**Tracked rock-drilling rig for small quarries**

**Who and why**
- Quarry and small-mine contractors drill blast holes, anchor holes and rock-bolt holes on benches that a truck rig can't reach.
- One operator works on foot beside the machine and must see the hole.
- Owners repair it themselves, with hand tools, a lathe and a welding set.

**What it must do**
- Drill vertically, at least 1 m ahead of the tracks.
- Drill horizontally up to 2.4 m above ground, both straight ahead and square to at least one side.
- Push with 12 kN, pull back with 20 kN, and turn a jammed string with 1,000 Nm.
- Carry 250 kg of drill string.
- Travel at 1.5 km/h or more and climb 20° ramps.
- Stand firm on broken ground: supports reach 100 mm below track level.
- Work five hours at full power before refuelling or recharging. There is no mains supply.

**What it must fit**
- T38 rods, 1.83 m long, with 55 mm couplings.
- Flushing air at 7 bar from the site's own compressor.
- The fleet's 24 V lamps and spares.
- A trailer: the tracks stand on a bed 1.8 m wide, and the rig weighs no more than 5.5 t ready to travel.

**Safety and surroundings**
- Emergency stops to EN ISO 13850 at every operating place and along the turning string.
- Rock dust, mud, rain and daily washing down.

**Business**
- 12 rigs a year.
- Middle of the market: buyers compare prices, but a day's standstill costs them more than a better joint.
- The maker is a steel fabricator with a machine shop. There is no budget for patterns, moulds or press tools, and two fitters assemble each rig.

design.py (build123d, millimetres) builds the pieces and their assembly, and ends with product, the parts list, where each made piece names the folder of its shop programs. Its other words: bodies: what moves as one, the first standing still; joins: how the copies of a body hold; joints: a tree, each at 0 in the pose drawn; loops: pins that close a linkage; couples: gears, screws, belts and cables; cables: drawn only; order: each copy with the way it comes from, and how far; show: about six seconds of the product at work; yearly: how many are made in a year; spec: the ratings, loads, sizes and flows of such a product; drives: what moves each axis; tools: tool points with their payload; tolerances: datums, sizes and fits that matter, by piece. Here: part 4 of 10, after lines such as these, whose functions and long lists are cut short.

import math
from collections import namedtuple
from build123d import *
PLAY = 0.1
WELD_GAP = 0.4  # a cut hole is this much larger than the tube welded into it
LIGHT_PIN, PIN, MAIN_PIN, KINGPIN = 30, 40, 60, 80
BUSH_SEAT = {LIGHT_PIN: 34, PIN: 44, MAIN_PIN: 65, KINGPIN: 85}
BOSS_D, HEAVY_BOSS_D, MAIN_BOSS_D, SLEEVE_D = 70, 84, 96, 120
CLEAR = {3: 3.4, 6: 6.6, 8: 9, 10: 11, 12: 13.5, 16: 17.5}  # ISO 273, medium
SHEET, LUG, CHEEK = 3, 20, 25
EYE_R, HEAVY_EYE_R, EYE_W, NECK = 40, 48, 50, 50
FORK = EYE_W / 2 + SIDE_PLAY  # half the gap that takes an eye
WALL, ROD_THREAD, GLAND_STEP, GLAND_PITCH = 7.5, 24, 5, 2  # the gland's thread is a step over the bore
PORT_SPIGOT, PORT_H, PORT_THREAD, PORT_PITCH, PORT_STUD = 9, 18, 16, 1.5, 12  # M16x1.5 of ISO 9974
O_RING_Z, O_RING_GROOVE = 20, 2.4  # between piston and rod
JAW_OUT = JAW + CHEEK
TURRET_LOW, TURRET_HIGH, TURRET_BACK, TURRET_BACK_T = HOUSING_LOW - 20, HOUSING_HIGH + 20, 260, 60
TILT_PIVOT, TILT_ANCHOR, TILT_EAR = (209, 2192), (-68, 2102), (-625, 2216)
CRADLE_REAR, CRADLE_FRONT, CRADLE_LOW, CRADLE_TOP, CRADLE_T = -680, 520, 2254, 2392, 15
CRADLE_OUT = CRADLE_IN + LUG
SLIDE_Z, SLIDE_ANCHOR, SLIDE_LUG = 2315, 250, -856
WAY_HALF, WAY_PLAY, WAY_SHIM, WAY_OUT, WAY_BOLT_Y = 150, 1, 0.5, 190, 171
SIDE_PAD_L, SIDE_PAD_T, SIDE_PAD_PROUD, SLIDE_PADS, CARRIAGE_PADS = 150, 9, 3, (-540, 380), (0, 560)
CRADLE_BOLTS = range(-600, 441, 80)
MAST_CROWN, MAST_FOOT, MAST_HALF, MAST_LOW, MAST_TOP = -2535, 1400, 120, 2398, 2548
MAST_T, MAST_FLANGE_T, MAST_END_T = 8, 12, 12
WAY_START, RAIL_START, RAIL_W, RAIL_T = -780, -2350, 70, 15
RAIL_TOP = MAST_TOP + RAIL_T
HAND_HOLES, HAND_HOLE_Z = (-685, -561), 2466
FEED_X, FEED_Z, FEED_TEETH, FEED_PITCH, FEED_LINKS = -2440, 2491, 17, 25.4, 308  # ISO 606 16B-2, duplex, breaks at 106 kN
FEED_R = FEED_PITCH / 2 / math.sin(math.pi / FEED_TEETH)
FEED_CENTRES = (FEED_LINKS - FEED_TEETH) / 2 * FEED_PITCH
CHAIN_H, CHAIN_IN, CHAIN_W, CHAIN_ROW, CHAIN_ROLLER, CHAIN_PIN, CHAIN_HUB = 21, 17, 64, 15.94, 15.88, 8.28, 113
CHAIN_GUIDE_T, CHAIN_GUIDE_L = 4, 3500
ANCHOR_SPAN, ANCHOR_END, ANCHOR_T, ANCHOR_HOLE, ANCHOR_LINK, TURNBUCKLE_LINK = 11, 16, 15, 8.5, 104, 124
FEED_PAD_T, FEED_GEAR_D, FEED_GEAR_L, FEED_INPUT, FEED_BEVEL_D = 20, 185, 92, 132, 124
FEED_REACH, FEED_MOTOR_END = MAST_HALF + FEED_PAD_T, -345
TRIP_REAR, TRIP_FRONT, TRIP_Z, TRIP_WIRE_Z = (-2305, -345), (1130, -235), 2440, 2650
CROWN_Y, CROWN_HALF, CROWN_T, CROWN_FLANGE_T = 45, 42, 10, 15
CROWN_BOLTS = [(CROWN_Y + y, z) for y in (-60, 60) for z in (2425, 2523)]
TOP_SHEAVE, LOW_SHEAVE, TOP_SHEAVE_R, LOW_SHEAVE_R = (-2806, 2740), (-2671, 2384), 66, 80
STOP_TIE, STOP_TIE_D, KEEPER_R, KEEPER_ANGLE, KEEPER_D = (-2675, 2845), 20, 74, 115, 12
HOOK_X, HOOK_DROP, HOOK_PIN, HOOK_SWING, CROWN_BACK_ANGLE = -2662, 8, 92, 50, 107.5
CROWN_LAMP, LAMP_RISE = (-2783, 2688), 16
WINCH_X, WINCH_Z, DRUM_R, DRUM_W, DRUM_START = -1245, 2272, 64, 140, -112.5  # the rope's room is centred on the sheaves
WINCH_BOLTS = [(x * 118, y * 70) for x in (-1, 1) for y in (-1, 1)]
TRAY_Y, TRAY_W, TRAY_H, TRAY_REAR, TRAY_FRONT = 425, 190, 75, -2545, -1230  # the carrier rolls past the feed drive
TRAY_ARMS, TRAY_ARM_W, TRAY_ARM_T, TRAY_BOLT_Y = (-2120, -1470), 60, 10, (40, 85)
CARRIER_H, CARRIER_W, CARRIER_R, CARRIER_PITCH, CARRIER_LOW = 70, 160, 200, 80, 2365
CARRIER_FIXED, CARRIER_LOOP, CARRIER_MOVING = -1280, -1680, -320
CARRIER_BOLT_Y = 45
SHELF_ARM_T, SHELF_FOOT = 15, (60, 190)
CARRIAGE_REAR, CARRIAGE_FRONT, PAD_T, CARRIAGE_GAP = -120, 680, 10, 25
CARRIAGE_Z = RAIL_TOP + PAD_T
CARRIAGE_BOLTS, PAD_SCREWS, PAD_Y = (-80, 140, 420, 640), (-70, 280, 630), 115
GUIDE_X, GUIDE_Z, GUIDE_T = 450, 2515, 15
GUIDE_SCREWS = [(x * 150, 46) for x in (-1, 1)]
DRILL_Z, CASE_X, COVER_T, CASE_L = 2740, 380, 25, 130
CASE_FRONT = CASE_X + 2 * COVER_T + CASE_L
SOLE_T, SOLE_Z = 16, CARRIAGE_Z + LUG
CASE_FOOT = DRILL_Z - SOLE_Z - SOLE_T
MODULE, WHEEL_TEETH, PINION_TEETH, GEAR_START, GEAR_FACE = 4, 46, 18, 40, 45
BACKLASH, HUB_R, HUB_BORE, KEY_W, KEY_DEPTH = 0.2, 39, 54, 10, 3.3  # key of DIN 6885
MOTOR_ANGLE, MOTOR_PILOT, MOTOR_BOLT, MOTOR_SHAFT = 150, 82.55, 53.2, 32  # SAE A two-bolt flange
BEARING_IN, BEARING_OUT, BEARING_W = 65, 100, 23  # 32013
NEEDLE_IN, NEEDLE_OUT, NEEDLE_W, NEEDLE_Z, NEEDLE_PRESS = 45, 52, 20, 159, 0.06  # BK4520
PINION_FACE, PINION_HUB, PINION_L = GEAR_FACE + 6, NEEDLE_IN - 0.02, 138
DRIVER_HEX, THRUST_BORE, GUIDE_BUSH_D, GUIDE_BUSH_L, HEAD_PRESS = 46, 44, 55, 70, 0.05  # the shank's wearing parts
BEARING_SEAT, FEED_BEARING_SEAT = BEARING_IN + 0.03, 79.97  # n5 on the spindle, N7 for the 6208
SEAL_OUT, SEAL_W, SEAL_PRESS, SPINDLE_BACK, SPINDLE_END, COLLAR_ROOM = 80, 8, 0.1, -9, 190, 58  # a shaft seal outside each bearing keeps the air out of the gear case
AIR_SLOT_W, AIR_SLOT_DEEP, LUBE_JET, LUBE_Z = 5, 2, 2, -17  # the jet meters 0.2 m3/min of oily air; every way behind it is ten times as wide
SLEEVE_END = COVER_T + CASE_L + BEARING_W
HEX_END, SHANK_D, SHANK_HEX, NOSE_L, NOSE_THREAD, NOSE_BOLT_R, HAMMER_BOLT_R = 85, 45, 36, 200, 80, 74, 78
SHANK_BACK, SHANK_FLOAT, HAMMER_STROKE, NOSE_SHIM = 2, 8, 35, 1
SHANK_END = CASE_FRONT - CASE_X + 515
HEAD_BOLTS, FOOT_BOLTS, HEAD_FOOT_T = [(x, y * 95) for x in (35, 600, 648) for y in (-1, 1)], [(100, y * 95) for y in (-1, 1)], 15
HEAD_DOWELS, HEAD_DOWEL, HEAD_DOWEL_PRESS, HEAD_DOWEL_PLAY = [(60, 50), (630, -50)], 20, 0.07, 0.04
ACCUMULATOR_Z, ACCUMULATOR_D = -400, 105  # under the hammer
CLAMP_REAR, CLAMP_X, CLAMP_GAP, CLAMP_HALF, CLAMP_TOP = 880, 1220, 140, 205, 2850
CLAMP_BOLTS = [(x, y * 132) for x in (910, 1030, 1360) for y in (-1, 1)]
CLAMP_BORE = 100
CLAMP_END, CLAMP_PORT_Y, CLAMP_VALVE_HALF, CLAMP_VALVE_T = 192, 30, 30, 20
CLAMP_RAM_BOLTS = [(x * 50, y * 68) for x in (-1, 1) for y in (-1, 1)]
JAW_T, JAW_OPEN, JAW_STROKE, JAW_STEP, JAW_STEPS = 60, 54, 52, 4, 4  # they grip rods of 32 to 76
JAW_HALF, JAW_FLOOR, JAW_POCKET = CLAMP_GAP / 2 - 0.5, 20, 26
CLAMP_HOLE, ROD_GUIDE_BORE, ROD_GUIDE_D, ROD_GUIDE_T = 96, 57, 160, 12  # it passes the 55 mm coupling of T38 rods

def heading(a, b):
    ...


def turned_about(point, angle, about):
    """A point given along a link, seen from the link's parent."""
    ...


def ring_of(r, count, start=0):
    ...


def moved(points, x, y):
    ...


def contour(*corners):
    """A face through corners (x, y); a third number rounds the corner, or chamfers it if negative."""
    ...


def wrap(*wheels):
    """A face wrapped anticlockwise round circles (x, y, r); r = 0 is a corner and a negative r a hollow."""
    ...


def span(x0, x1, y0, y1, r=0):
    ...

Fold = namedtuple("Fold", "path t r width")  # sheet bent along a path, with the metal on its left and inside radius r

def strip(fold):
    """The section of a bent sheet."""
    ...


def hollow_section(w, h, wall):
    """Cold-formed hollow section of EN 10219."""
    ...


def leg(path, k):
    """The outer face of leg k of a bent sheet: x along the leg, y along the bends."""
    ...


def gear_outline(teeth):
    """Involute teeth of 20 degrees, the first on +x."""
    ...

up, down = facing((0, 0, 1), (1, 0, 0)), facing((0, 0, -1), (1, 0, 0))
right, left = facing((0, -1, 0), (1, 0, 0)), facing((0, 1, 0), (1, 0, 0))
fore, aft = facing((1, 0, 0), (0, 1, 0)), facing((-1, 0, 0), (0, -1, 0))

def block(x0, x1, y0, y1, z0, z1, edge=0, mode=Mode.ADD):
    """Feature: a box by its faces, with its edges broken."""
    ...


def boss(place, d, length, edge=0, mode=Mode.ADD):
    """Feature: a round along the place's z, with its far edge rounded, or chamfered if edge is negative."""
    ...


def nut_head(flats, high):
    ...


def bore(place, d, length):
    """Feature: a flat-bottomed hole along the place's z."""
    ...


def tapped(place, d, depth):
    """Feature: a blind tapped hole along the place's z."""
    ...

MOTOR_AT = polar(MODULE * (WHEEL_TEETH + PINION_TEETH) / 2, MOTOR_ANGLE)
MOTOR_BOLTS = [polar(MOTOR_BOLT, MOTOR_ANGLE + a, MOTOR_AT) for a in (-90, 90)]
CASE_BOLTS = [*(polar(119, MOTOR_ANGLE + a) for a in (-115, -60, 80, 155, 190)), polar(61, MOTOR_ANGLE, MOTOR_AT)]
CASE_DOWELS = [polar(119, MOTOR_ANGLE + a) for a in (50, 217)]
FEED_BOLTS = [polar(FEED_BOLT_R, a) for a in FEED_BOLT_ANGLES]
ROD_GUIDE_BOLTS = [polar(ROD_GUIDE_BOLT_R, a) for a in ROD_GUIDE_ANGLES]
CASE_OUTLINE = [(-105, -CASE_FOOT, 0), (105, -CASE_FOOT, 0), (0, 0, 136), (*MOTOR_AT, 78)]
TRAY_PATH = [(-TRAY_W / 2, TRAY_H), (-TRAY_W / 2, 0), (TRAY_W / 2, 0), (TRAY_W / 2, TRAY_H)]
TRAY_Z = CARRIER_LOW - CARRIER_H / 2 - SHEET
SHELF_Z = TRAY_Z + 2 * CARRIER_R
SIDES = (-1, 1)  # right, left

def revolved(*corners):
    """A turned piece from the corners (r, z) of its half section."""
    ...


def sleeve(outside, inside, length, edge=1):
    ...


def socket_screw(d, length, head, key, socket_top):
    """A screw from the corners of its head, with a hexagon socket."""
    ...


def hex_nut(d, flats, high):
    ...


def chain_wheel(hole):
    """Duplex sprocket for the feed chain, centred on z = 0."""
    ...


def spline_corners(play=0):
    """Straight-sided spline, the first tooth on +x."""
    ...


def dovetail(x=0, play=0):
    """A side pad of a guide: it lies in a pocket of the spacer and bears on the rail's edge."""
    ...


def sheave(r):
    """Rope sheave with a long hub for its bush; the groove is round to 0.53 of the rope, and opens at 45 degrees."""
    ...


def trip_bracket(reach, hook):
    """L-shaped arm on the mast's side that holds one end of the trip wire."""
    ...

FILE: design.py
def make_turret_cheek():
    with BuildPart() as part:
        with BuildSketch():
            add(wrap((-85, TURRET_HIGH + CHEEK, 0), (TURRET_BACK - 8, TURRET_HIGH + CHEEK, 0), (*TILT_PIVOT, 61), (55, 2200, -60), (*TILT_ANCHOR, 51)))
            with Locations(TILT_PIVOT):
                Circle((MAIN_BOSS_D + WELD_GAP) / 2, mode=Mode.SUBTRACT)
            with Locations(TILT_ANCHOR):
                Circle((HEAVY_BOSS_D + WELD_GAP) / 2, mode=Mode.SUBTRACT)
        extrude(amount=CHEEK)
    return part.part


def make_turret_tube():
    return sleeve(MAIN_BOSS_D, BUSH_SEAT[MAIN_PIN], 2 * JAW_OUT)


# ---------------------------------------------------------------- cradle
def make_cradle_side():
    with BuildPart() as part:
        with BuildSketch():
            add(wrap((CRADLE_REAR, CRADLE_TOP - CRADLE_T, 0), (*TILT_EAR, 53), (-540, CRADLE_LOW - 30, -30), (105, CRADLE_LOW - 30, -30), (*TILT_PIVOT, 60), (320, CRADLE_LOW - 16, -30), (CRADLE_FRONT, CRADLE_LOW + 75, 0), (CRADLE_FRONT, CRADLE_TOP - CRADLE_T, 0)))
            with Locations(TILT_PIVOT):
                Circle(MAIN_PIN / 2, mode=Mode.SUBTRACT)
            with Locations(TILT_EAR):
                Circle((HEAVY_BOSS_D + WELD_GAP) / 2, mode=Mode.SUBTRACT)
            with Locations((SLIDE_ANCHOR, SLIDE_Z)):
                Circle((BOSS_D + WELD_GAP) / 2, mode=Mode.SUBTRACT)
        extrude(amount=LUG)
    return part.part


def make_cradle_top():
    with BuildPart() as part:
        with BuildSketch():
            add(span(CRADLE_REAR, CRADLE_FRONT, -WAY_OUT, WAY_OUT, 10))
            add(span(-560, -120, -70, 70, 40), mode=Mode.SUBTRACT)
            add(span(-20, 400, -70, 70, 40), mode=Mode.SUBTRACT)
            with Locations(*[(x, s * WAY_BOLT_Y) for x in CRADLE_BOLTS for s in SIDES]):
                Circle(12 / 2, mode=Mode.SUBTRACT)  # tapped
        extrude(amount=CRADLE_T)
    return part.part


def make_cradle_rib():
    with BuildPart() as part:
        with BuildSketch():
            add(contour((0, 0), (0, -85), (10, -85), (WAY_OUT - CRADLE_OUT - 4, -10), (WAY_OUT - CRADLE_OUT - 4, 0)))
        extrude(amount=10)
    return part.part


def make_tilt_boss():
    return sleeve(HEAVY_BOSS_D, MAIN_PIN, CRADLE_OUT - FORK)


def make_cradle_boss():
    return sleeve(BOSS_D, PIN, CRADLE_OUT - FORK)


def make_slide_strip():  # The mast slides on it
    with BuildPart() as part:
        with BuildSketch():
            add(span(CRADLE_REAR + 40, CRADLE_FRONT - 40, 95, WAY_OUT))
            with Locations(*[(x, WAY_BOLT_Y) for x in CRADLE_BOLTS]):
                Circle(CLEAR[12] / 2, mode=Mode.SUBTRACT)
        extrude(amount=MAST_LOW - CRADLE_TOP)
    return part.part


def make_slide_spacer():
    with BuildPart() as part:
        with BuildSketch():
            add(span(CRADLE_REAR + 40, CRADLE_FRONT - 40, WAY_HALF + WAY_PLAY + SIDE_PAD_PROUD, WAY_OUT))
            add([dovetail(x, PLAY) for x in SLIDE_PADS], mode=Mode.SUBTRACT)
            with Locations(*[(x, WAY_BOLT_Y) for x in CRADLE_BOLTS]):
                Circle(CLEAR[12] / 2, mode=Mode.SUBTRACT)
        extrude(amount=MAST_FLANGE_T)
    return part.part


def make_slide_side_pad():
    with BuildPart() as part:
        with BuildSketch():
            add(dovetail())
        extrude(amount=MAST_FLANGE_T)
    return part.part


def make_slide_shim():  # Sets the mast's play under the retainer
    with BuildPart() as part:
        with BuildSketch():
            add(span(CRADLE_REAR + 40, CRADLE_FRONT - 40, WAY_HALF + WAY_PLAY, WAY_OUT))
            with Locations(*[(x, WAY_BOLT_Y) for x in CRADLE_BOLTS]):
                Circle(CLEAR[12] / 2, mode=Mode.SUBTRACT)
        extrude(amount=WAY_SHIM)
    return part.part


def make_slide_retainer():
    with BuildPart() as part:
        with BuildSketch():
            add(span(CRADLE_REAR + 40, CRADLE_FRONT - 40, MAST_HALF + 10, WAY_OUT, 3))
            with Locations(*[(x, WAY_BOLT_Y) for x in CRADLE_BOLTS]):
                Circle(CLEAR[12] / 2, mode=Mode.SUBTRACT)
        extrude(amount=12)
    return part.part


# ---------------------------------------------------------------- mast
def make_mast_bottom():  # Its wide part runs under the cradle's retainers.
    with BuildPart() as part:
        with BuildSketch():
            add(contour(*[(x, s * y) for s in SIDES for x, y in ((MAST_CROWN + MAST_END_T, MAST_HALF), (WAY_START - 40, MAST_HALF), (WAY_START, WAY_HALF), (MAST_FOOT - MAST_END_T, WAY_HALF))[::-s]]))
            with Locations(*moved(WINCH_BOLTS, WINCH_X, 0)):
                Circle(12 / 2, mode=Mode.SUBTRACT)  # tapped
            with Locations(*[(x, y) for x in TRAY_ARMS for y in TRAY_BOLT_Y]):
                Circle(10 / 2, mode=Mode.SUBTRACT)  # tapped
        extrude(amount=MAST_FLANGE_T)
    return part.part


def make_mast_side():
    with BuildPart() as part:
        with BuildSketch():
            add(span(MAST_CROWN + MAST_END_T, MAST_FOOT - MAST_END_T, MAST_LOW + MAST_FLANGE_T, MAST_TOP))
            with Locations((FEED_X, FEED_Z)):
                Circle((MAIN_BOSS_D + WELD_GAP) / 2, mode=Mode.SUBTRACT)
            with Locations((FEED_X + FEED_CENTRES, FEED_Z)):
                Circle((BOSS_D + WELD_GAP) / 2, mode=Mode.SUBTRACT)
            with Locations(*[(x, HAND_HOLE_Z + 6) for x in HAND_HOLES]):
                Circle(62 / 2, mode=Mode.SUBTRACT)
        extrude(amount=MAST_T)
    return part.part


def make_mast_top():
    with BuildPart() as part:
        with BuildSketch():
            add(span(RAIL_START, MAST_FOOT - MAST_END_T, MAST_T - MAST_HALF, MAST_HALF - MAST_T))
            add(span(FEED_X + FEED_CENTRES - 100, FEED_X + FEED_CENTRES + 95, -40, 40, 20), mode=Mode.SUBTRACT)
        extrude(amount=MAST_T)
    return part.part


def make_mast_rail():
    with BuildPart() as part:
        with BuildSketch():
            add(span(RAIL_START, MAST_FOOT - MAST_END_T, WAY_HALF - RAIL_W, WAY_HALF))
            with Locations(*[(x, y) for x, y in CLAMP_BOLTS if y > 0]):
                Circle(12 / 2, mode=Mode.SUBTRACT)  # tapped
        extrude(amount=RAIL_T)
    return part.part


def make_chain_guide():  # The chain's rollers run on it, and its plates stay clear of the mast
    with BuildPart() as part:
        with BuildSketch():
            Rectangle(ANCHOR_T, CHAIN_GUIDE_T)
        extrude(amount=CHAIN_GUIDE_L)
    return part.part


def make_mast_crown_end():
    with BuildPart() as part:
        with BuildSketch():
            add(span(-MAST_HALF, MAST_HALF, MAST_LOW, MAST_TOP, 3))
            with Locations(*CROWN_BOLTS):
                Circle(12 / 2, mode=Mode.SUBTRACT)  # tapped
        extrude(amount=MAST_END_T)
    return part.part


def make_mast_foot_end():
    with BuildPart() as part:
        with BuildSketch():
            add(span(-WAY_HALF, WAY_HALF, MAST_LOW, RAIL_TOP, 3))
        extrude(amount=MAST_END_T)
    return part.part


def make_carriage_stop():
    with BuildPart() as part:
        with BuildSketch():
            add(span(WAY_HALF - RAIL_W + 6, WAY_HALF - 6, RAIL_TOP, CARRIAGE_Z + LUG))
        extrude(amount=LUG)
    return part.part


def make_slide_lug():
    with BuildPart() as part:
        with BuildSketch():
            add(wrap((SLIDE_LUG + 44, MAST_LOW, 0), (SLIDE_LUG - 130, MAST_LOW, 0), (SLIDE_LUG, SLIDE_Z, 44)))
            with Locations((SLIDE_LUG, SLIDE_Z)):
                Circle(PIN / 2, mode=Mode.SUBTRACT)
        extrude(amount=LUG)
    return part.part


def make_feed_bearing_boss():
    return revolved((35, 0, -2), (48, 0, -1), (48, 36, -1), (FEED_BEARING_SEAT / 2, 36, -0.5), (FEED_BEARING_SEAT / 2, 18), (35, 18))


def make_feed_drive_pad():
    with BuildPart() as part:
        with BuildSketch():
            Circle(FEED_GEAR_D / 2 + 0.5)
            Circle(80 / 2, mode=Mode.SUBTRACT)
            with Locations(*FEED_BOLTS):
                Circle(10 / 2, mode=Mode.SUBTRACT)  # tapped
        extrude(amount=FEED_PAD_T)
    return part.part


def make_rear_trip_bracket():
    return trip_bracket(TRIP_REAR[1], 10)


def make_front_trip_bracket():
    return trip_bracket(TRIP_FRONT[1], 10)


def make_trip_switch():
    with BuildPart() as part:
        block(-18, 18, -18, 18, 0, 95, 3)
        boss(up(z=95), 12, 30, -2)
        boss(down(), 10, LUG + 12)
    return part.part


def make_trip_spring():
    with BuildPart() as part:
        boss(up(), 16, 12)
        boss(up(), 8, 140)
        boss(up(z=35), 16, 70, -2)
        boss(down(), 10, LUG + 12)
    return part.part


def make_nut_m10():
    return hex_nut(10, 16, 8.4)


def make_feed_drive():  # Planetary stage, bevel stage, brake and motor
    with BuildPart() as part:
        boss(up(), FEED_GEAR_D, FEED_GEAR_L, -3)
        boss(up(), FEED_BEVEL_D, FEED_INPUT + 58, -10)
        boss(aft(z=FEED_INPUT), 76, 110)
        boss(aft(-100, 0, FEED_INPUT), 116, 85, -4)
        block(FEED_MOTOR_END + 45, -180, -44, 44, FEED_INPUT - 44, FEED_INPUT + 44, 12)
        block(FEED_MOTOR_END, FEED_MOTOR_END + 50, -46, 46, FEED_INPUT - 46, FEED_INPUT + 46, 6)
        boss(down(), 79.9, 18, -1)
        bore(up(z=-18), 55.1, 58)
        bore(up(z=20), 65.2, 20)
        for x, y in FEED_BOLTS:
            bore(up(x, y), CLEAR[10], FEED_GEAR_L)
    return part.part


def make_feed_drive_shaft():
    with BuildPart() as part:
        reach = FEED_REACH
        boss(down(z=39.9), 65, 19.8)
        boss(down(z=21), 55, reach + 21 - EYE_W / 2)
        boss(down(), PIN, reach + MAST_HALF - 18)
        with BuildSketch(Plane.XY.offset(-reach)):
            add(contour(*spline_corners(0.05)))
        extrude(amount=EYE_W / 2, both=True)
    return part.part

def make_feed_sprocket():
    with BuildPart() as part:
        add(chain_wheel(PIN))
        with BuildSketch():
            add(contour(*spline_corners()))
        extrude(amount=EYE_W, both=True, mode=Mode.SUBTRACT)
    return part.part


def make_feed_spacer():
    return sleeve(50, PIN + 0.2, MAST_HALF - 36 - EYE_W / 2, 0.5)


def make_feed_bearing_inner():
    return revolved((20, 0, -1), (29.9, 0), (29.9, 6), (32, 6), (32, 12), (29.9, 12), (29.9, 18), (20, 18, -1))


def make_feed_bearing_outer():
    return revolved((30, 0), (40, 0, -1), (40, 18, -1), (30, 18), (30, 12.02), (32.02, 12.02), (32.02, 5.98), (30, 5.98))


def make_feed_idler():
    return chain_wheel(BUSH_SEAT[PIN])


def make_feed_chain():  # Its plates are drawn as three bands, with the rollers of the upper run only
    plates, lift = CHAIN_W / 2 - CHAIN_ROW - CHAIN_IN / 2, FEED_R - (CHAIN_H + CHAIN_HUB + PLAY) / 2
    links = [k for k in range(3, int(FEED_CENTRES / FEED_PITCH) - 2) if not ANCHOR_LINK <= k <= ANCHOR_LINK + ANCHOR_SPAN]
    with BuildPart() as part:
        for z, t in ((-CHAIN_W / 2, plates), (CHAIN_IN / 2 - CHAIN_ROW, 2 * CHAIN_ROW - CHAIN_IN), (CHAIN_W / 2 - plates, plates)):
            with BuildSketch(Plane.XY.offset(z)):
                with Locations((FEED_CENTRES / 2, 0)):
                    SlotCenterToCenter(FEED_CENTRES, 2 * FEED_R + CHAIN_H)
                    SlotCenterToCenter(FEED_CENTRES - 2 * lift, 2 * FEED_R - CHAIN_H, mode=Mode.SUBTRACT)
            extrude(amount=t)
        with Locations(*[(FEED_PITCH * k, FEED_R) for k in links]):
            Cylinder(CHAIN_ROLLER / 2, CHAIN_W - plates)
        with Locations(*[(FEED_PITCH * k, FEED_R) for k in (ANCHOR_LINK, ANCHOR_LINK + ANCHOR_SPAN)]):
            Cylinder(CHAIN_PIN / 2, CHAIN_W - plates)  # the connecting links at the chain's two ends
        boss(fore(TURNBUCKLE_LINK * FEED_PITCH, FEED_R), CHAIN_H - 2, 4 * FEED_PITCH)  # sets the tension; it travels just ahead of the carriage
    return part.part


# ---------------------------------------------------------------- crown and winch
def make_crown_flange():
    with BuildPart() as part:
        with BuildSketch():
            add(span(CROWN_Y - 80, CROWN_Y + 80, MAST_LOW + 4, MAST_TOP - 2, 8))
            with Locations(*CROWN_BOLTS):
                Circle(CLEAR[12] / 2, mode=Mode.SUBTRACT)
        extrude(amount=CROWN_FLANGE_T)
    return part.part


def make_crown_cheek():
    with BuildPart() as part:
        with BuildSketch():
            add(wrap((MAST_CROWN - CROWN_FLANGE_T, MAST_LOW + 10, 0), (MAST_CROWN - CROWN_FLANGE_T, MAST_TOP - 8, 0), (-2628, 2572, -32), (*TOP_SHEAVE, 68), (*LOW_SHEAVE, 90)))
            add(wrap((-2752, 2595, 20), (-2718, 2512, 20)), mode=Mode.SUBTRACT)
            with Locations(TOP_SHEAVE, LOW_SHEAVE):
                Circle(LIGHT_PIN / 2, mode=Mode.SUBTRACT)
            with Locations(CROWN_LAMP):
                Circle(10 / 2, mode=Mode.SUBTRACT)  # tapped
        extrude(amount=CROWN_T)
    return part.part


def make_crown_back():
    with BuildPart() as part:
        with BuildSketch():
            add(span(0, 245, CROWN_T - CROWN_HALF, CROWN_HALF - CROWN_T))
        extrude(amount=8)
    return part.part


def make_crown_rib():
    with BuildPart() as part:
        with BuildSketch():
            add(contour((0, 0), (0, 36), (-12, 36), (-135, 8), (-135, 0)))
        extrude(amount=8)
    return part.part


def make_hook_stop():
    with BuildPart() as part:
        with BuildSketch():
            add(wrap((-2800, 2790, 10), (-2735, 2735, 10), (*STOP_TIE, 22)))
            add(wrap((-2762, 2792, 6), (-2738, 2772, 6), (-2722, 2812, 6)), mode=Mode.SUBTRACT)
            with Locations(STOP_TIE):
                Circle((STOP_TIE_D + WELD_GAP) / 2, mode=Mode.SUBTRACT)
        extrude(amount=8)
    return part.part


def make_stop_tie():  # Joins the two hook stops, 30 clear of the rope.
    with BuildPart() as part:
        with BuildSketch():
            Circle(STOP_TIE_D / 2)
        extrude(amount=2 * (CROWN_HALF - CROWN_T))
    return part.part


def make_rope_keeper():  # Across the cheeks, it keeps a slack rope in the groove.
    with BuildPart() as part:
        with BuildSketch():
            Circle(KEEPER_D / 2)
        extrude(amount=2 * CROWN_HALF)
    return part.part


def make_top_sheave():
    return sheave(TOP_SHEAVE_R)


def make_lower_sheave():
    return sheave(LOW_SHEAVE_R)


def make_crown_lamp():  # It shines down the mast.
    with BuildPart() as part:
        with BuildSketch(Plane.XY):
            add(contour((0, 0), (0, 24, 10), (28, 62, 30), (62, 62, 4), (62, 0)))
        revolve(axis=Axis.X)
    return part.part


def make_lamp_bracket():
    with BuildPart() as part:
        block(-16, 30, -14, 14, 0, 6, 1)
        block(20, 30, -14, 14 + LAMP_RISE, 0, 96, 1)
        bore(up(), CLEAR[10], 6)
    return part.part


def make_winch_frame():
    with BuildPart() as part:
        top = MAST_LOW - WINCH_Z
        for y in (-113, 152):
            with BuildSketch(Plane.XZ.offset(-y)):
                add(contour((-125, top), (-137, 0, 10), (-108, -50, 10), (0, -112, 14), (108, -62, 10), (137, 0, 10), (125, top)))
            extrude(amount=12)
        for x in (-118, 118):
            block(x - 16, x + 7, -120, 145, top - 12, top) if x > 0 else block(x - 7, x + 16, -120, 145, top - 12, top)
        for x, y in WINCH_BOLTS:
            block(x - 17, x + 17, y - 20, y + 20, top - 12, top)
            bore(down(x, y, top), CLEAR[12], 12)
        for x in (-93, 93):
            boss(left(x, -120, -50), 16, 265)
        boss(left(y=-120), 70, 270)
        boss(left(y=150), 92, 115, -6)
        for x, z in ring_of(50, 8, 22.5):
            boss(right(x, -125, z), 16, 7, -1)
    return part.part


def make_winch_drum():  # The rope lies on the narrow part, within 3 degrees of the sheaves' plane; the rest houses the gear.
    near, far = (CROWN_Y - DRUM_START + side * DRUM_W / 2 for side in SIDES)
    return revolved((35.05, 0), (95, 0), (95, 8), (80, 8), (80, near - 8), (95, near - 8), (95, near), (DRUM_R, near), (DRUM_R, far), (95, far), (95, 252), (35.05, 252))


def make_hook_weight():  # It hangs from z = 0.
    with BuildPart() as part:
        boss(down(z=-38), 76, 38, 30)
        boss(up(z=-38), 76, 38, 30)
        for y in (-16, 9.5):
            block(-12, 12, y, y + 6.5, -HOOK_PIN - 12, -66, 2)  # fork
        boss(left(0, -16, -HOOK_PIN), 12, 32)
    return part.part


def make_hook():  # It hangs from its eye.
    with BuildPart() as part:
        with BuildSketch(Plane.XZ.offset(-9)):
            add(wrap((0, 0, 14), (-12, -52, 13)))
            add(wrap((-12, -52, 13), (0, -100, 36)))
            add(wrap((6, -70, 8), (2, -100, 20)), mode=Mode.SUBTRACT)
            add(wrap((8, -76, 9), (40, -56, 9)), mode=Mode.SUBTRACT)  # throat
            Circle(6.2, mode=Mode.SUBTRACT)
        extrude(amount=18)
        with BuildSketch(Plane.XZ.offset(-4)):
            add(wrap((-2, -40, 3), (28, -84, 3)))  # safety catch
        extrude(amount=8)
    return part.part


# ---------------------------------------------------------------- hose carrier
HOSE_TRAY_FOLD = Fold(TRAY_PATH, t=SHEET, r=4, width=TRAY_FRONT - TRAY_REAR)


def make_hose_tray():
    with BuildPart() as part:
        with BuildSketch():
            add(strip(HOSE_TRAY_FOLD))
        extrude(amount=HOSE_TRAY_FOLD.width)
        with BuildSketch(leg(HOSE_TRAY_FOLD.path, 1)):
            with Locations(*[(TRAY_W / 2 + s * CARRIER_BOLT_Y, CARRIER_FIXED - TRAY_REAR) for s in SIDES]):
                Circle(CLEAR[8] / 2)
        extrude(amount=-HOSE_TRAY_FOLD.t, mode=Mode.SUBTRACT)
    return part.part


TRAY_ARM_FOLD = Fold([(TRAY_Y + TRAY_W / 2, TRAY_Z), (MAST_HALF + 85, TRAY_Z), (MAST_HALF + 5, MAST_LOW), (15, MAST_LOW)], t=TRAY_ARM_T, r=15, width=TRAY_ARM_W)


def make_tray_arm():
    with BuildPart() as part:
        with BuildSketch():
            add(strip(TRAY_ARM_FOLD))
        extrude(amount=TRAY_ARM_FOLD.width)
        with BuildSketch(leg(TRAY_ARM_FOLD.path, 2)):
            with Locations(*[(MAST_HALF + 5 - y, TRAY_ARM_W / 2) for y in TRAY_BOLT_Y]):
                Circle(CLEAR[10] / 2)
        extrude(amount=-TRAY_ARM_FOLD.t, mode=Mode.SUBTRACT)
    return part.part


CARRIER_SHELF_FOLD = Fold(TRAY_PATH, t=SHEET, r=4, width=330)


def make_carrier_shelf():
    with BuildPart() as part:
        with BuildSketch():
            add(strip(CARRIER_SHELF_FOLD))
        extrude(amount=CARRIER_SHELF_FOLD.width)
        with BuildSketch(leg(CARRIER_SHELF_FOLD.path, 1)):
            with Locations(*[(TRAY_W / 2 + s * CARRIER_BOLT_Y, 40) for s in SIDES]):
                Circle(CLEAR[8] / 2)
        extrude(amount=-CARRIER_SHELF_FOLD.t, mode=Mode.SUBTRACT)
    return part.part


def make_shelf_arm():
    with BuildPart() as part:
        with BuildSketch():
            (rear, front), top = SHELF_FOOT, SHELF_Z + TRAY_H - 6
            add(contour((rear, CARRIAGE_Z), (front, CARRIAGE_Z), (front, CARRIAGE_Z + 30), (CARRIER_MOVING + 285, top, 10), (CARRIER_MOVING + 110, top, 10),
                        (CARRIER_MOVING + 110, SHELF_Z + 12, 10), (CARRIER_MOVING + 250, SHELF_Z + 12, 20)))
        extrude(amount=SHELF_ARM_T)
    return part.part


def make_shelf_foot():  # Holds the arm out from the carriage
    with BuildPart() as part:
        with BuildSketch():
            add(span(*SHELF_FOOT, WAY_OUT, TRAY_Y - TRAY_W / 2 - SHELF_ARM_T))
        extrude(amount=LUG)
    return part.part


def link_places():
    """Each pin's place between the links, from the fixed end round the loop to the moving end."""
    low, high = CARRIER_FIXED - CARRIER_LOOP, CARRIER_MOVING - CARRIER_LOOP
    lower = [Pos(x, -CARRIER_R) for x in range(low, 0, -CARRIER_PITCH)]
    loop = [Rot(0, 0, -22.5 * k) * Pos(0, -CARRIER_R) for k in range(8)]
    upper = [Pos(high * k / 17, CARRIER_R) for k in range(18)]
    return lower + loop + upper


def make_hose_carrier():  # It lies about the middle of its loop.
    pins = [place.position for place in link_places()]
    with BuildPart() as part:
        links = []
        for k, (a, b) in enumerate(zip(pins, pins[1:])):
            place, half = Location((a + b) / 2, (0, 0, heading((a.X, a.Y), (b.X, b.Y)))), CARRIER_W / 2 - 3.5 * (k % 2)
            cheek = Solid.extrude(wrap((-(b - a).length / 2, 0, CARRIER_H / 2 - 0.5), ((b - a).length / 2, 0, CARRIER_H / 2 - 0.5)), (0, 0, 4))
            links += [place * Pos(0, 0, z) * cheek for z in (-half, half - 4)]
            links += [place * Solid.make_box(22, 6, 2 * half - 4, Plane((-11, y, 2 - half))) for y in (-CARRIER_H / 2 + 1, CARRIER_H / 2 - 7)]
            links += [place * Pos(-(b - a).length / 2, 0, z) * nut_head(17, 11) for z in (-CARRIER_W / 2 - 2, CARRIER_W / 2 - 9)]
        add(links)
        for end in (pins[0], pins[-1]):
            block(end.X - 20, end.X + 20, end.Y - CARRIER_H / 2, end.Y - CARRIER_H / 2 + 12, 2 - CARRIER_W / 2, CARRIER_W / 2 - 2)
            for side in SIDES:
                bore(left(end.X, end.Y - CARRIER_H / 2, side * CARRIER_BOLT_Y), CLEAR[8], 12)
    return part.part


def make_nut_m8():
    return hex_nut(8, 13, 6.8)


# ---------------------------------------------------------------- carriage and drill head
def make_carriage_plate():
    with BuildPart() as part:
        with BuildSketch():
            add(span(CARRIAGE_REAR, CARRIAGE_FRONT, -WAY_OUT, WAY_OUT, 8))
            with Locations(*HEAD_BOLTS, *FOOT_BOLTS):
                Circle(16 / 2, mode=Mode.SUBTRACT)  # tapped
            with Locations(*HEAD_DOWELS):
                Circle(HEAD_DOWEL / 2, mode=Mode.SUBTRACT)
            with Locations(*[(x, s * WAY_BOLT_Y) for x in CARRIAGE_BOLTS for s in SIDES]):
                Circle(CLEAR[12] / 2, mode=Mode.SUBTRACT)
            with Locations(*[(x, s * PAD_Y) for x in PAD_SCREWS for s in SIDES]):
                Circle(6 / 2, mode=Mode.SUBTRACT)  # tapped
        extrude(amount=LUG)
    return part.part


def make_wear_pad():
    with BuildPart() as part:
        with BuildSketch():
            add(span(CARRIAGE_REAR + 10, CARRIAGE_FRONT - 10, PAD_Y - 32, PAD_Y + 32, 3))
            with Locations(*[(x, PAD_Y) for x in PAD_SCREWS]):
                Circle(CLEAR[8] / 2, mode=Mode.SUBTRACT)
        extrude(amount=PAD_T)
        for x in PAD_SCREWS:
            bore(up(x, PAD_Y), 12, 6)
    return part.part


def make_pad_sleeve():  # Takes the screw's clamping force off the plastic
    return sleeve(8.8, 6.4, PAD_T - 6, 0.2)


def make_carriage_spacer():
    with BuildPart() as part:
        with BuildSketch():
            add(span(CARRIAGE_REAR + 10, CARRIAGE_FRONT - 10, WAY_HALF + WAY_PLAY + SIDE_PAD_PROUD, WAY_OUT))
            add([dovetail(x, PLAY) for x in CARRIAGE_PADS], mode=Mode.SUBTRACT)
            with Locations(*[(x, WAY_BOLT_Y) for x in CARRIAGE_BOLTS]):
                Circle(CLEAR[12] / 2, mode=Mode.SUBTRACT)
        extrude(amount=CARRIAGE_GAP)
    return part.part


def make_carriage_side_pad():
    with BuildPart() as part:
        with BuildSketch():
            add(dovetail())
        extrude(amount=CARRIAGE_GAP)
    return part.part


def make_carriage_shim():  # Sets the carriage's play under the rail
    with BuildPart() as part:
        with BuildSketch():
            add(span(CARRIAGE_REAR + 10, CARRIAGE_FRONT - 10, WAY_HALF + WAY_PLAY, WAY_OUT))
            with Locations(*[(x, WAY_BOLT_Y) for x in CARRIAGE_BOLTS]):
                Circle(CLEAR[12] / 2, mode=Mode.SUBTRACT)
        extrude(amount=WAY_SHIM)
    return part.part


def make_carriage_retainer():
    with BuildPart() as part:
        with BuildSketch():
            add(span(CARRIAGE_REAR + 10, CARRIAGE_FRONT - 10, MAST_HALF + 10, WAY_OUT, 3))
            with Locations(*[(x, WAY_BOLT_Y) for x in CARRIAGE_BOLTS]):
                Circle(CLEAR[12] / 2, mode=Mode.SUBTRACT)
        extrude(amount=10)
    return part.part


def make_nut_m12():
    return hex_nut(12, 18, 10.8)


def make_chain_anchor():  # One for each row; the chain's two ends are pinned to it by connecting links
    with BuildPart() as part:
        with BuildSketch():
            add(span(-ANCHOR_END, ANCHOR_SPAN * FEED_PITCH + ANCHOR_END, MAST_TOP + CHAIN_GUIDE_T + 0.5, CARRIAGE_Z))
            with Locations((0, FEED_Z + FEED_R), (ANCHOR_SPAN * FEED_PITCH, FEED_Z + FEED_R)):
                Circle(ANCHOR_HOLE / 2, mode=Mode.SUBTRACT)
        extrude(amount=ANCHOR_T)
    return part.part


def make_guide_plate():
    with BuildPart() as part:
        with BuildSketch():
            add(contour((-190, 80), (-190, 0), (-150, -68, 15), (150, -68, 15), (190, 0), (190, 80)))
            add(span(-45, 45, -45, 20, 10), mode=Mode.SUBTRACT)
            with Locations(*GUIDE_SCREWS):
                Circle(12 / 2, mode=Mode.SUBTRACT)  # tapped
        extrude(amount=GUIDE_T)
    return part.part


def make_guide_box():
    with BuildPart() as part:
        with BuildSketch():
            add(hollow_section(150, 130, 8))
        extrude(amount=40)
    return part.part


def make_rear_case_cover():
    with BuildPart() as part:
        with BuildSketch():
            add(wrap(*CASE_OUTLINE))
            Circle(BEARING_OUT / 2, mode=Mode.SUBTRACT)
            with Locations(MOTOR_AT):
                Circle(MOTOR_PILOT / 2, mode=Mode.SUBTRACT)
            with Locations(*CASE_DOWELS):
                Circle(10 / 2, mode=Mode.SUBTRACT)
            with Locations(*CASE_BOLTS, *MOTOR_BOLTS, *ring_of(HAMMER_BOLT_R, 4)):
                Circle(12 / 2, mode=Mode.SUBTRACT)  # tapped
        extrude(amount=COVER_T)
    return part.part


def make_gear_case():  # Packed with grease; the covers go on with flange sealant.
    with BuildPart() as part:
        with BuildSketch():
            add(wrap(*CASE_OUTLINE))
            add(wrap((0, 0, 103), (*MOTOR_AT, 46)), mode=Mode.SUBTRACT)
            with Locations(*CASE_BOLTS):
                Circle(CLEAR[12] / 2, mode=Mode.SUBTRACT)
        extrude(amount=CASE_L)
        for x, y in CASE_DOWELS:
            bore(up(x, y), 10, 18)
            bore(down(x, y, CASE_L), 10, 18)
    return part.part


def make_head_sole():  # Welded under the gear case. Bolts from above hold it down; two dowels align it and take the thrust
    with BuildPart() as part:
        with BuildSketch():
            add(contour(*[(x, s * y, 8) for s in SIDES for x, y in ((10, 118), (140, 118), (190, 72), (CASE_X - 50, 72), (CASE_X, 118), (672, 118))[::-s]]))
            with Locations(*HEAD_BOLTS, *FOOT_BOLTS):
                Circle(CLEAR[16] / 2, mode=Mode.SUBTRACT)
            with Locations(*HEAD_DOWELS):
                Circle(HEAD_DOWEL / 2, mode=Mode.SUBTRACT)
            with Locations((CASE_X + ACCUMULATOR_Z, 0)):
                Circle(ACCUMULATOR_D / 2 + 3, mode=Mode.SUBTRACT)  # the accumulator passes
        extrude(amount=SOLE_T)
    return part.part


def make_head_dowel():  # Pressed into the carriage, and a sliding fit in the head's sole
    tight, free = (HEAD_DOWEL + HEAD_DOWEL_PRESS) / 2, (HEAD_DOWEL - HEAD_DOWEL_PLAY) / 2
    return revolved((0, 0), (tight, 0, -1.5), (tight, 16), (free, 17), (free, 32, -1.5), (0, 32))


def make_front_case_cover():
    with BuildPart() as part:
        with BuildSketch():
            add(wrap(*CASE_OUTLINE))
            Circle(BEARING_OUT / 2, mode=Mode.SUBTRACT)
            with Locations(MOTOR_AT):
                Circle(NEEDLE_OUT / 2, mode=Mode.SUBTRACT)
            with Locations(*CASE_DOWELS):
                Circle(10 / 2, mode=Mode.SUBTRACT)
            with Locations(*CASE_BOLTS):
                Circle(CLEAR[12] / 2, mode=Mode.SUBTRACT)
            with Locations(*ring_of(NOSE_BOLT_R, 4, 45)):
                Circle(10 / 2, mode=Mode.SUBTRACT)  # tapped
        extrude(amount=COVER_T)
    return part.part


def make_case_dowel():
    return revolved((0, 0), (5, 0, -1), (5, 36, -1), (0, 36))


def make_spindle_gear():  # Gear and hub in one; it holds the driver and the thrust sleeve
    with BuildPart() as part:
        inner, outer, end = COVER_T, COVER_T + CASE_L, SPINDLE_END
        with BuildSketch(Plane.XY.offset(GEAR_START)):
            add(gear_outline(WHEEL_TEETH))
        extrude(amount=GEAR_FACE)
        add(revolved((0, SPINDLE_BACK), (BEARING_SEAT / 2, SPINDLE_BACK, -1), (BEARING_SEAT / 2, inner), (HUB_R, inner), (HUB_R, outer), (BEARING_SEAT / 2, outer), (BEARING_SEAT / 2, end, -1), (0, end)))
        bore(down(z=end), HUB_BORE, end - HEX_END)
        bore(down(z=end), COLLAR_ROOM, end - SLEEVE_END + AIR_SLOT_DEEP + 1)
        with BuildSketch(Plane.XY.offset(SPINDLE_BACK)):
            RegularPolygon((DRIVER_HEX - HEAD_PRESS) / 2, 6, major_radius=False)
        extrude(amount=end, mode=Mode.SUBTRACT)
    return part.part


def driver_bore():
    """Corners of the shank's hexagon, with an air groove in the middle of each flat."""
    flat, half = SHANK_HEX / 2, AIR_SLOT_W / 2
    side = [(flat, -half), (flat + AIR_SLOT_DEEP / 2, -half), (flat + AIR_SLOT_DEEP / 2, half), (flat, half), (flat, flat / math.sqrt(3))]
    return [turned_about(corner, 30 + 60 * k, (0, 0)) for k in range(6) for corner in side]


def make_driver():  # The shank's hexagon slides in it, and the oily air passes its grooves; it is pressed out when worn
    with BuildPart() as part:
        with BuildSketch():
            RegularPolygon(DRIVER_HEX / 2, 6, major_radius=False)
            add(contour(*driver_bore()), mode=Mode.SUBTRACT)
        extrude(amount=HEX_END - COVER_T + BEARING_W)
    return part.part


def make_thrust_sleeve():  # The shank's collar beats on it, and the air passes the slots in its face
    length = SLEEVE_END - HEX_END
    with BuildPart() as part:
        add(sleeve(HUB_BORE + HEAD_PRESS, THRUST_BORE, length, 0.5))
        with BuildSketch(Plane.XY.offset(length)):
            Rectangle(2 * HUB_BORE, AIR_SLOT_W)
            Rectangle(AIR_SLOT_W, 2 * HUB_BORE)
        extrude(amount=-AIR_SLOT_DEEP, mode=Mode.SUBTRACT)
    return part.part


def make_spindle_seal():  # Its lip looks toward +z, at the air
    r, rim = BEARING_SEAT / 2, (SEAL_OUT + SEAL_PRESS) / 2
    return revolved((r + 0.5, 0), (rim, 0, -0.5), (rim, SEAL_W, -0.5), (rim - 2, SEAL_W), (rim - 2, 2.5), (r + 2.5, 2.5), (r + 2.5, 6.5), (r + 0.6, 6.5), (r - 0.4, 5), (r + 0.5, 3))


def make_guide_bush():  # Carries the shank's side load at the nose
    return sleeve(GUIDE_BUSH_D + HEAD_PRESS, SHANK_D + HEAD_PRESS, GUIDE_BUSH_L)


def make_pinion():  # Its long hub runs in the front cover, so that it is carried at both ends
    with BuildPart() as part:
        with BuildSketch():
            add(gear_outline(PINION_TEETH))
        extrude(amount=PINION_FACE)
        boss(up(), PINION_HUB, PINION_L, -1)
        with BuildSketch():
            Circle(MOTOR_SHAFT / 2)
            add(span(0, MOTOR_SHAFT / 2 + KEY_DEPTH, -KEY_W / 2, KEY_W / 2))
        extrude(amount=PINION_L, mode=Mode.SUBTRACT)
    return part.part


def make_pinion_bearing():  # Drawn cup with a closed end, oversize until it is pressed in
    inner, outer = NEEDLE_IN / 2 + 0.02, (NEEDLE_OUT + NEEDLE_PRESS) / 2
    return revolved((inner, 0, -0.5), (outer, 0, -0.5), (outer, NEEDLE_W, -1), (0, NEEDLE_W), (0, NEEDLE_W - 2.7), (inner, NEEDLE_W - 2.7))


def make_spindle_cone():
    return revolved((BEARING_IN / 2, 0, -1), (41.5, 0), (41.5, 5), (45.98, 5), (41.98, BEARING_W - 1), (38.5, BEARING_W - 1), (38.5, BEARING_W), (BEARING_IN / 2, BEARING_W, -1))


def make_spindle_cup():
    return revolved((46, 5), (BEARING_OUT / 2, 5, -0.5), (BEARING_OUT / 2, BEARING_W, -1), (42, BEARING_W), (42, BEARING_W - 1))


def make_rotation_motor():
    with BuildPart() as part:
        with BuildSketch(Plane.XY.offset(-18)):
            add(wrap((0, -MOTOR_BOLT, 14), (0, 0, 51), (0, MOTOR_BOLT, 14), (0, 0, 51)))
            with Locations((0, -MOTOR_BOLT), (0, MOTOR_BOLT)):
                Circle(CLEAR[12] / 2, mode=Mode.SUBTRACT)
        extrude(amount=18)
        boss(up(), MOTOR_PILOT - 0.05, 6)
        boss(down(), 76, 80)
        block(-44, 50, -39, 39, -170, -70, 10)
        block(-44, 58, -39, 39, -215, -170, 8)
        bore(down(z=6), 38.1, 70)
        bore(down(z=-40), 50.2, 20)
    return part.part


def make_rotation_motor_shaft():
    with BuildPart() as part:
        seat, end = GEAR_START - 3, GEAR_START + GEAR_FACE + 3
        boss(down(z=-40.1), 50, 19.8)
        boss(up(z=-45), 38, seat + 45)
        boss(up(), MOTOR_SHAFT + 0.02, end, -1)
        block(0, MOTOR_SHAFT / 2 + 3, 0.02 - KEY_W / 2, KEY_W / 2 - 0.02, seat + 2, end - 4)
    return part.part


HAMMER_BODY_M20 = [left(0, -60, ACCUMULATOR_Z)]
LUBE_PORT = up(turn=45) * fore(z=LUBE_Z)


def make_hammer_body():
    with BuildPart() as part:
        with BuildSketch(Plane.XY.offset(-25)):
            RectangleRounded(138, 138, 14, rotation=45)
            with Locations(*ring_of(HAMMER_BOLT_R, 4)):
                Circle(CLEAR[12] / 2, mode=Mode.SUBTRACT)
        extrude(amount=25)
        boss(up(), BEARING_OUT - 0.1, COVER_T - BEARING_W)
        bore(down(z=2), BEARING_OUT - 15, 2)
        block(-60, 60, -60, 60, -460, -25, 16)
        block(-62, 62, -62, 62, -330, -290, 5)
        add(revolved((0, -460), (56, -460), (56, -500), (42, -575, 8), (0, -575)))
        for x, y in ring_of(24, 4, 45):
            boss(down(x, y, -570), 16, 14)
        for side in SIDES:
            with BuildSketch(Plane.YZ.offset(side * 50)):
                add(contour((-20, -60), (-CASE_FOOT, -60), (-CASE_FOOT, -280), (-70, -350), (-20, -350)))
            extrude(amount=20, both=True)
        block(-45, 45, 50, 92, -285, -100, 12)  # distributor
        for x, y in FOOT_BOLTS:
            block(*sorted((y * 0.6, y * 1.22)), -CASE_FOOT, HEAD_FOOT_T - CASE_FOOT, x - CASE_X - 25, x - CASE_X + 25)  # foot
            bore(left(y, -CASE_FOOT, x - CASE_X), CLEAR[16], HEAD_FOOT_T)
        boss(LUBE_PORT * up(z=60), 14, 22, -1)
        bore(LUBE_PORT, 6, 70)  # oily air for the driver and the guide bush; it leaves by the nose, and keeps the dust out
        bore(LUBE_PORT, LUBE_JET, 82)
        bore(down(), SEAL_OUT, SEAL_W)
        bore(down(), BEARING_IN + 3, 2 - SPINDLE_BACK)
        bore(down(), 40.1, 430)
        bore(down(), 46, 5 - LUBE_Z)
        bore(down(z=-200), 52.1, 105)
        for place in HAMMER_BODY_M20:
            tapped(place, 20, 16)
    return part.part


def make_hammer_piston():
    with BuildPart() as part:
        boss(down(z=-5), 40, 385)
        boss(down(z=-200), 52, 70)
    return part.part


def make_accumulator():
    with BuildPart() as part:
        boss(down(), 20, 14)
        boss(up(), 32, 10)
        boss(up(z=8), ACCUMULATOR_D, 52, 22)
    return part.part


def make_shank():
    with BuildPart() as part:
        collar = CASE_FRONT - CASE_X
        with BuildSketch(Plane.XY.offset(-5)):
            RegularPolygon((SHANK_HEX - 0.2) / 2, 6, major_radius=False)
        extrude(amount=HEX_END + 15)
        boss(up(z=HEX_END + 5), 42, collar - HEX_END)
        boss(up(z=collar), 56, 20)
        boss(up(z=collar), SHANK_D - PLAY, 400)
        boss(up(z=collar + 400), 34, 115, 3)
        for k in range(6):
            boss(up(z=collar + 412 + 15.6 * k), 38, 8)
        bore(down(z=SHANK_END), 14, 265)
        bore(left(0, -SHANK_D, collar + 260), 14, 2 * SHANK_D)  # the air comes in here
    return part.part


NOSE_VENT, NOSE_RELIEF = NOSE_L - GUIDE_BUSH_L - 8, SPINDLE_END + 2 - CASE_FRONT + CASE_X
NOSE_OUTLINE = [(42.5, BEARING_W - COVER_T), ((BEARING_OUT - 0.1) / 2, BEARING_W - COVER_T), ((BEARING_OUT - 0.1) / 2, NOSE_SHIM), (88, NOSE_SHIM), (88, 20, -2), (58, 20), (58, NOSE_L - 40, -4),
                (37, NOSE_L - 40), (37, NOSE_L - 34), (NOSE_THREAD / 2, NOSE_L - 34), (NOSE_THREAD / 2, NOSE_L, -1.5), (GUIDE_BUSH_D / 2, NOSE_L, -0.5), (GUIDE_BUSH_D / 2, NOSE_L - GUIDE_BUSH_L),
                (25, NOSE_L - GUIDE_BUSH_L), (25, 20 + SHANK_FLOAT), (COLLAR_ROOM / 2, 20 + SHANK_FLOAT), (COLLAR_ROOM / 2, NOSE_RELIEF),
                (BEARING_IN / 2 + 1.5, NOSE_RELIEF), (BEARING_IN / 2 + 1.5, SEAL_W), (SEAL_OUT / 2, SEAL_W), (SEAL_OUT / 2, 0, -0.5), (42.5, 0)]


def make_nose():
    with BuildPart() as part:
        add(revolved(*NOSE_OUTLINE))
        for x, y in ring_of(NOSE_BOLT_R, 4, 45):
            bore(up(x, y), CLEAR[10], 20)
        bore(right(z=NOSE_VENT), 4, 60)  # the oily air leaves here
        bore(right(z=NOSE_RELIEF + 3.5), 5, 90)  # and here, when the collar hangs in the nose
    return part.part


def make_nose_shim():  # Chosen at assembly to set the taper bearings
    with BuildPart() as part:
        with BuildSketch():
            add(Face(Wire.make_circle(88)))
            Circle((BEARING_OUT + 1) / 2, mode=Mode.SUBTRACT)
            with Locations(*ring_of(NOSE_BOLT_R, 4, 45)):
                Circle(CLEAR[10] / 2, mode=Mode.SUBTRACT)
        extrude(amount=NOSE_SHIM)
    return part.part


def make_flushing_head():
    with BuildPart() as part:
        boss(up(), 126, 185, 12)
        block(-28, 28, 50, 82, 70, 130, 5)
        bore(up(), SHANK_D + 0.3, 185)
        bore(up(z=80), 60, 40)
        bore(left(z=100), 20, 90)
        bore(up(), NOSE_THREAD, 40)
        bore(right(0, 82, 100), 26.441, 16)
    return part.part


# ---------------------------------------------------------------- rod clamp
def make_clamp_base():
    with BuildPart() as part:
        with BuildSketch():
            add(contour(*[(x, s * y) for s in SIDES for x, y in ((CLAMP_REAR, WAY_HALF), (CLAMP_X - 120, CLAMP_HALF), (CLAMP_X + 110, CLAMP_HALF), (MAST_FOOT, WAY_HALF))[::-s]]))
            add(span(CLAMP_REAR - 30, FEED_X + FEED_CENTRES + 75, -38, 38, 20), mode=Mode.SUBTRACT)
            with Locations(*CLAMP_BOLTS):
                Circle(CLEAR[12] / 2, mode=Mode.SUBTRACT)
        extrude(amount=LUG)
    return part.part


def make_clamp_wall():  # Closed round the rod, it ties the two cylinders together above and below it.
    with BuildPart() as part:
        with BuildSketch():
            add(span(-CLAMP_HALF, CLAMP_HALF, RAIL_TOP + LUG, CLAMP_TOP, 3))
            with Locations((0, DRILL_Z)):
                Circle(CLAMP_HOLE / 2, mode=Mode.SUBTRACT)
            with Locations(*moved(ROD_GUIDE_BOLTS, 0, DRILL_Z)):
                Circle(10 / 2, mode=Mode.SUBTRACT)  # tapped
        extrude(amount=LUG)
    return part.part


def make_rod_guide():  # Hardened bush that centres the rod behind the jaws; the bit is screwed on ahead of it
    hole, spigot, end = ROD_GUIDE_BORE / 2, CLAMP_HOLE / 2 - 0.5, LUG - 1
    with BuildPart() as part:
        add(revolved((hole, -ROD_GUIDE_T, -7), (ROD_GUIDE_D / 2, -ROD_GUIDE_T, -1.5), (ROD_GUIDE_D / 2, 0), (spigot, 0), (spigot, end, -1), (hole, end, -7)))
        for x, y in ROD_GUIDE_BOLTS:
            bore(down(x, y), CLEAR[10], ROD_GUIDE_T)
    return part.part


def make_clamp_side():
    with BuildPart() as part:
        with BuildSketch():
            add(span(-CLAMP_GAP / 2, CLAMP_GAP / 2, RAIL_TOP + LUG - DRILL_Z, CLAMP_TOP - DRILL_Z - 6))
            Circle(70 / 2, mode=Mode.SUBTRACT)
            with Locations(*CLAMP_RAM_BOLTS):
                Circle(12 / 2, mode=Mode.SUBTRACT)  # tapped
        extrude(amount=LUG)
    return part.part


def make_clamp_gusset():
    with BuildPart() as part:
        with BuildSketch():
            add(contour((CLAMP_REAR + 10, 0), (CLAMP_X - CLAMP_GAP / 2 - LUG, 0), (CLAMP_X - CLAMP_GAP / 2 - LUG, 90), (CLAMP_REAR + 10, 12)))
        extrude(amount=12)
    return part.part


def make_foot_plate():  # Bears on the rock.
    with BuildPart() as part:
        with BuildSketch():
            add(contour((-90, 2355, 15), (90, 2355, 15), (WAY_HALF + 10, 2450, 30), (WAY_HALF + 10, 2625, 15), (-WAY_HALF - 10, 2625, 15), (-WAY_HALF - 10, 2450, 30)))
        extrude(amount=LUG)
    return part.part


CLAMP_PORTS = [down(0, s * CLAMP_PORT_Y, CLAMP_END) for s in SIDES]


def make_clamp_cylinder():
    with BuildPart() as part:
        block(-66, 66, -84, 84, 0, 18, 4)
        boss(down(), 69.9, 12)
        boss(up(), 128, 135, -3)
        boss(up(), 100, 178, -5)
        for port in CLAMP_PORTS:
            boss(port, 26, 14)
            bore(port, PORT_THREAD, PORT_STUD + 4)
        bore(up(z=-12), 50.1, 60)
        bore(up(z=40), CLAMP_BORE + 0.05, JAW_STROKE + 30)
        for x, y in CLAMP_RAM_BOLTS:
            bore(up(x, y), CLEAR[12], 18)
    return part.part


CLAMP_PISTON_M16 = [up(z=JAW_OPEN + JAW_T - CLAMP_HALF)]


def make_clamp_piston():
    with BuildPart() as part:
        boss(up(z=40 + JAW_STROKE), CLAMP_BORE, 30)
        boss(up(z=JAW_OPEN + JAW_T - CLAMP_HALF), 50, CLAMP_HALF - JAW_OPEN - JAW_T + 50 + JAW_STROKE)
        for place in CLAMP_PISTON_M16:
            tapped(place, 16, 26)
    return part.part


def make_clamp_valve():  # Locks the oil in its cylinder, so that the jaws hold without pump or hose; its oil ways are left out
    with BuildPart() as part:
        block(-CLAMP_VALVE_HALF, CLAMP_VALVE_HALF, -CLAMP_PORT_Y - 15, CLAMP_PORT_Y + 15, 0, CLAMP_VALVE_T, 2)
        block(-CLAMP_VALVE_HALF, CLAMP_VALVE_HALF, -14, 14, 0, 30, 2)
        for place in (fore(CLAMP_VALVE_HALF, 0, 15), aft(-CLAMP_VALVE_HALF, 0, 15)):
            add(place * nut_head(19, 8))
        for side in SIDES:
            bore(up(0, side * CLAMP_PORT_Y), 16.5, CLAMP_VALVE_T)
    return part.part


def make_jaw():  # The steps of its V are the teeth; it slides between the clamp's walls.
    with BuildPart() as part:
        block(-JAW_HALF, JAW_HALF, -45, 45, 0, JAW_T)
        for k in range(1, JAW_STEPS + 1):
            half = JAW_STEP * (JAW_STEPS + 2 - k)
            block(-JAW_HALF, JAW_HALF, -half, half, JAW_T - JAW_STEP * k, JAW_T, mode=Mode.SUBTRACT)
        bore(up(), CLEAR[16], JAW_T)
        bore(up(z=JAW_FLOOR), JAW_POCKET, JAW_T)
    return part.part


def make_jaw_screw():
    return socket_screw(16, 40, [(8, 0), (12, 0), (12, 16, -1.5)], 14, 16)


def make_board_screw():
    return socket_screw(3, 6, [(1.5, 0), (2.75, 0), (2.75, 3, -0.3)], 2.5, 3)


# ---------------------------------------------------------------- cylinder parts
def make_cylinder_eye():
    with BuildPart() as part:
        with BuildSketch():
            add(wrap((0, 0, EYE_R), (27, NECK, 0), (-27, NECK, 0)))
            Circle(BUSH_SEAT[PIN] / 2, mode=Mode.SUBTRACT)
        extrude(amount=EYE_W)
    return part.part


def make_heavy_eye():
    with BuildPart() as part:
        with BuildSketch():
            add(wrap((0, 0, HEAVY_EYE_R), (34, NECK, 0), (-34, NECK, 0)))
            Circle(BUSH_SEAT[MAIN_PIN] / 2, mode=Mode.SUBTRACT)
        extrude(amount=EYE_W)
    return part.part


def make_piston_o_ring():
    return sleeve(ROD_THREAD + 2 * O_RING_GROOVE, ROD_THREAD + 2 * O_RING_GROOVE - 6, 3, 0.8)


def make_port_boss():
    return revolved((3, -5), ((PORT_SPIGOT - 0.2) / 2, -5, -0.5), ((PORT_SPIGOT - 0.2) / 2, 0), (14, 0), (14, PORT_H, -1), (PORT_THREAD / 2, PORT_H), (PORT_THREAD / 2, 3.5), (7.25, 3.5), (7.25, 1), (3, 1))


def make_piston_nut():
    return hex_nut(ROD_THREAD, 36, 21.5)


def make_valve_pad():
    return revolved((PORT_THREAD / 2, 0), (14, 0), (14, PORT_H, -1), (PORT_THREAD / 2, PORT_H))
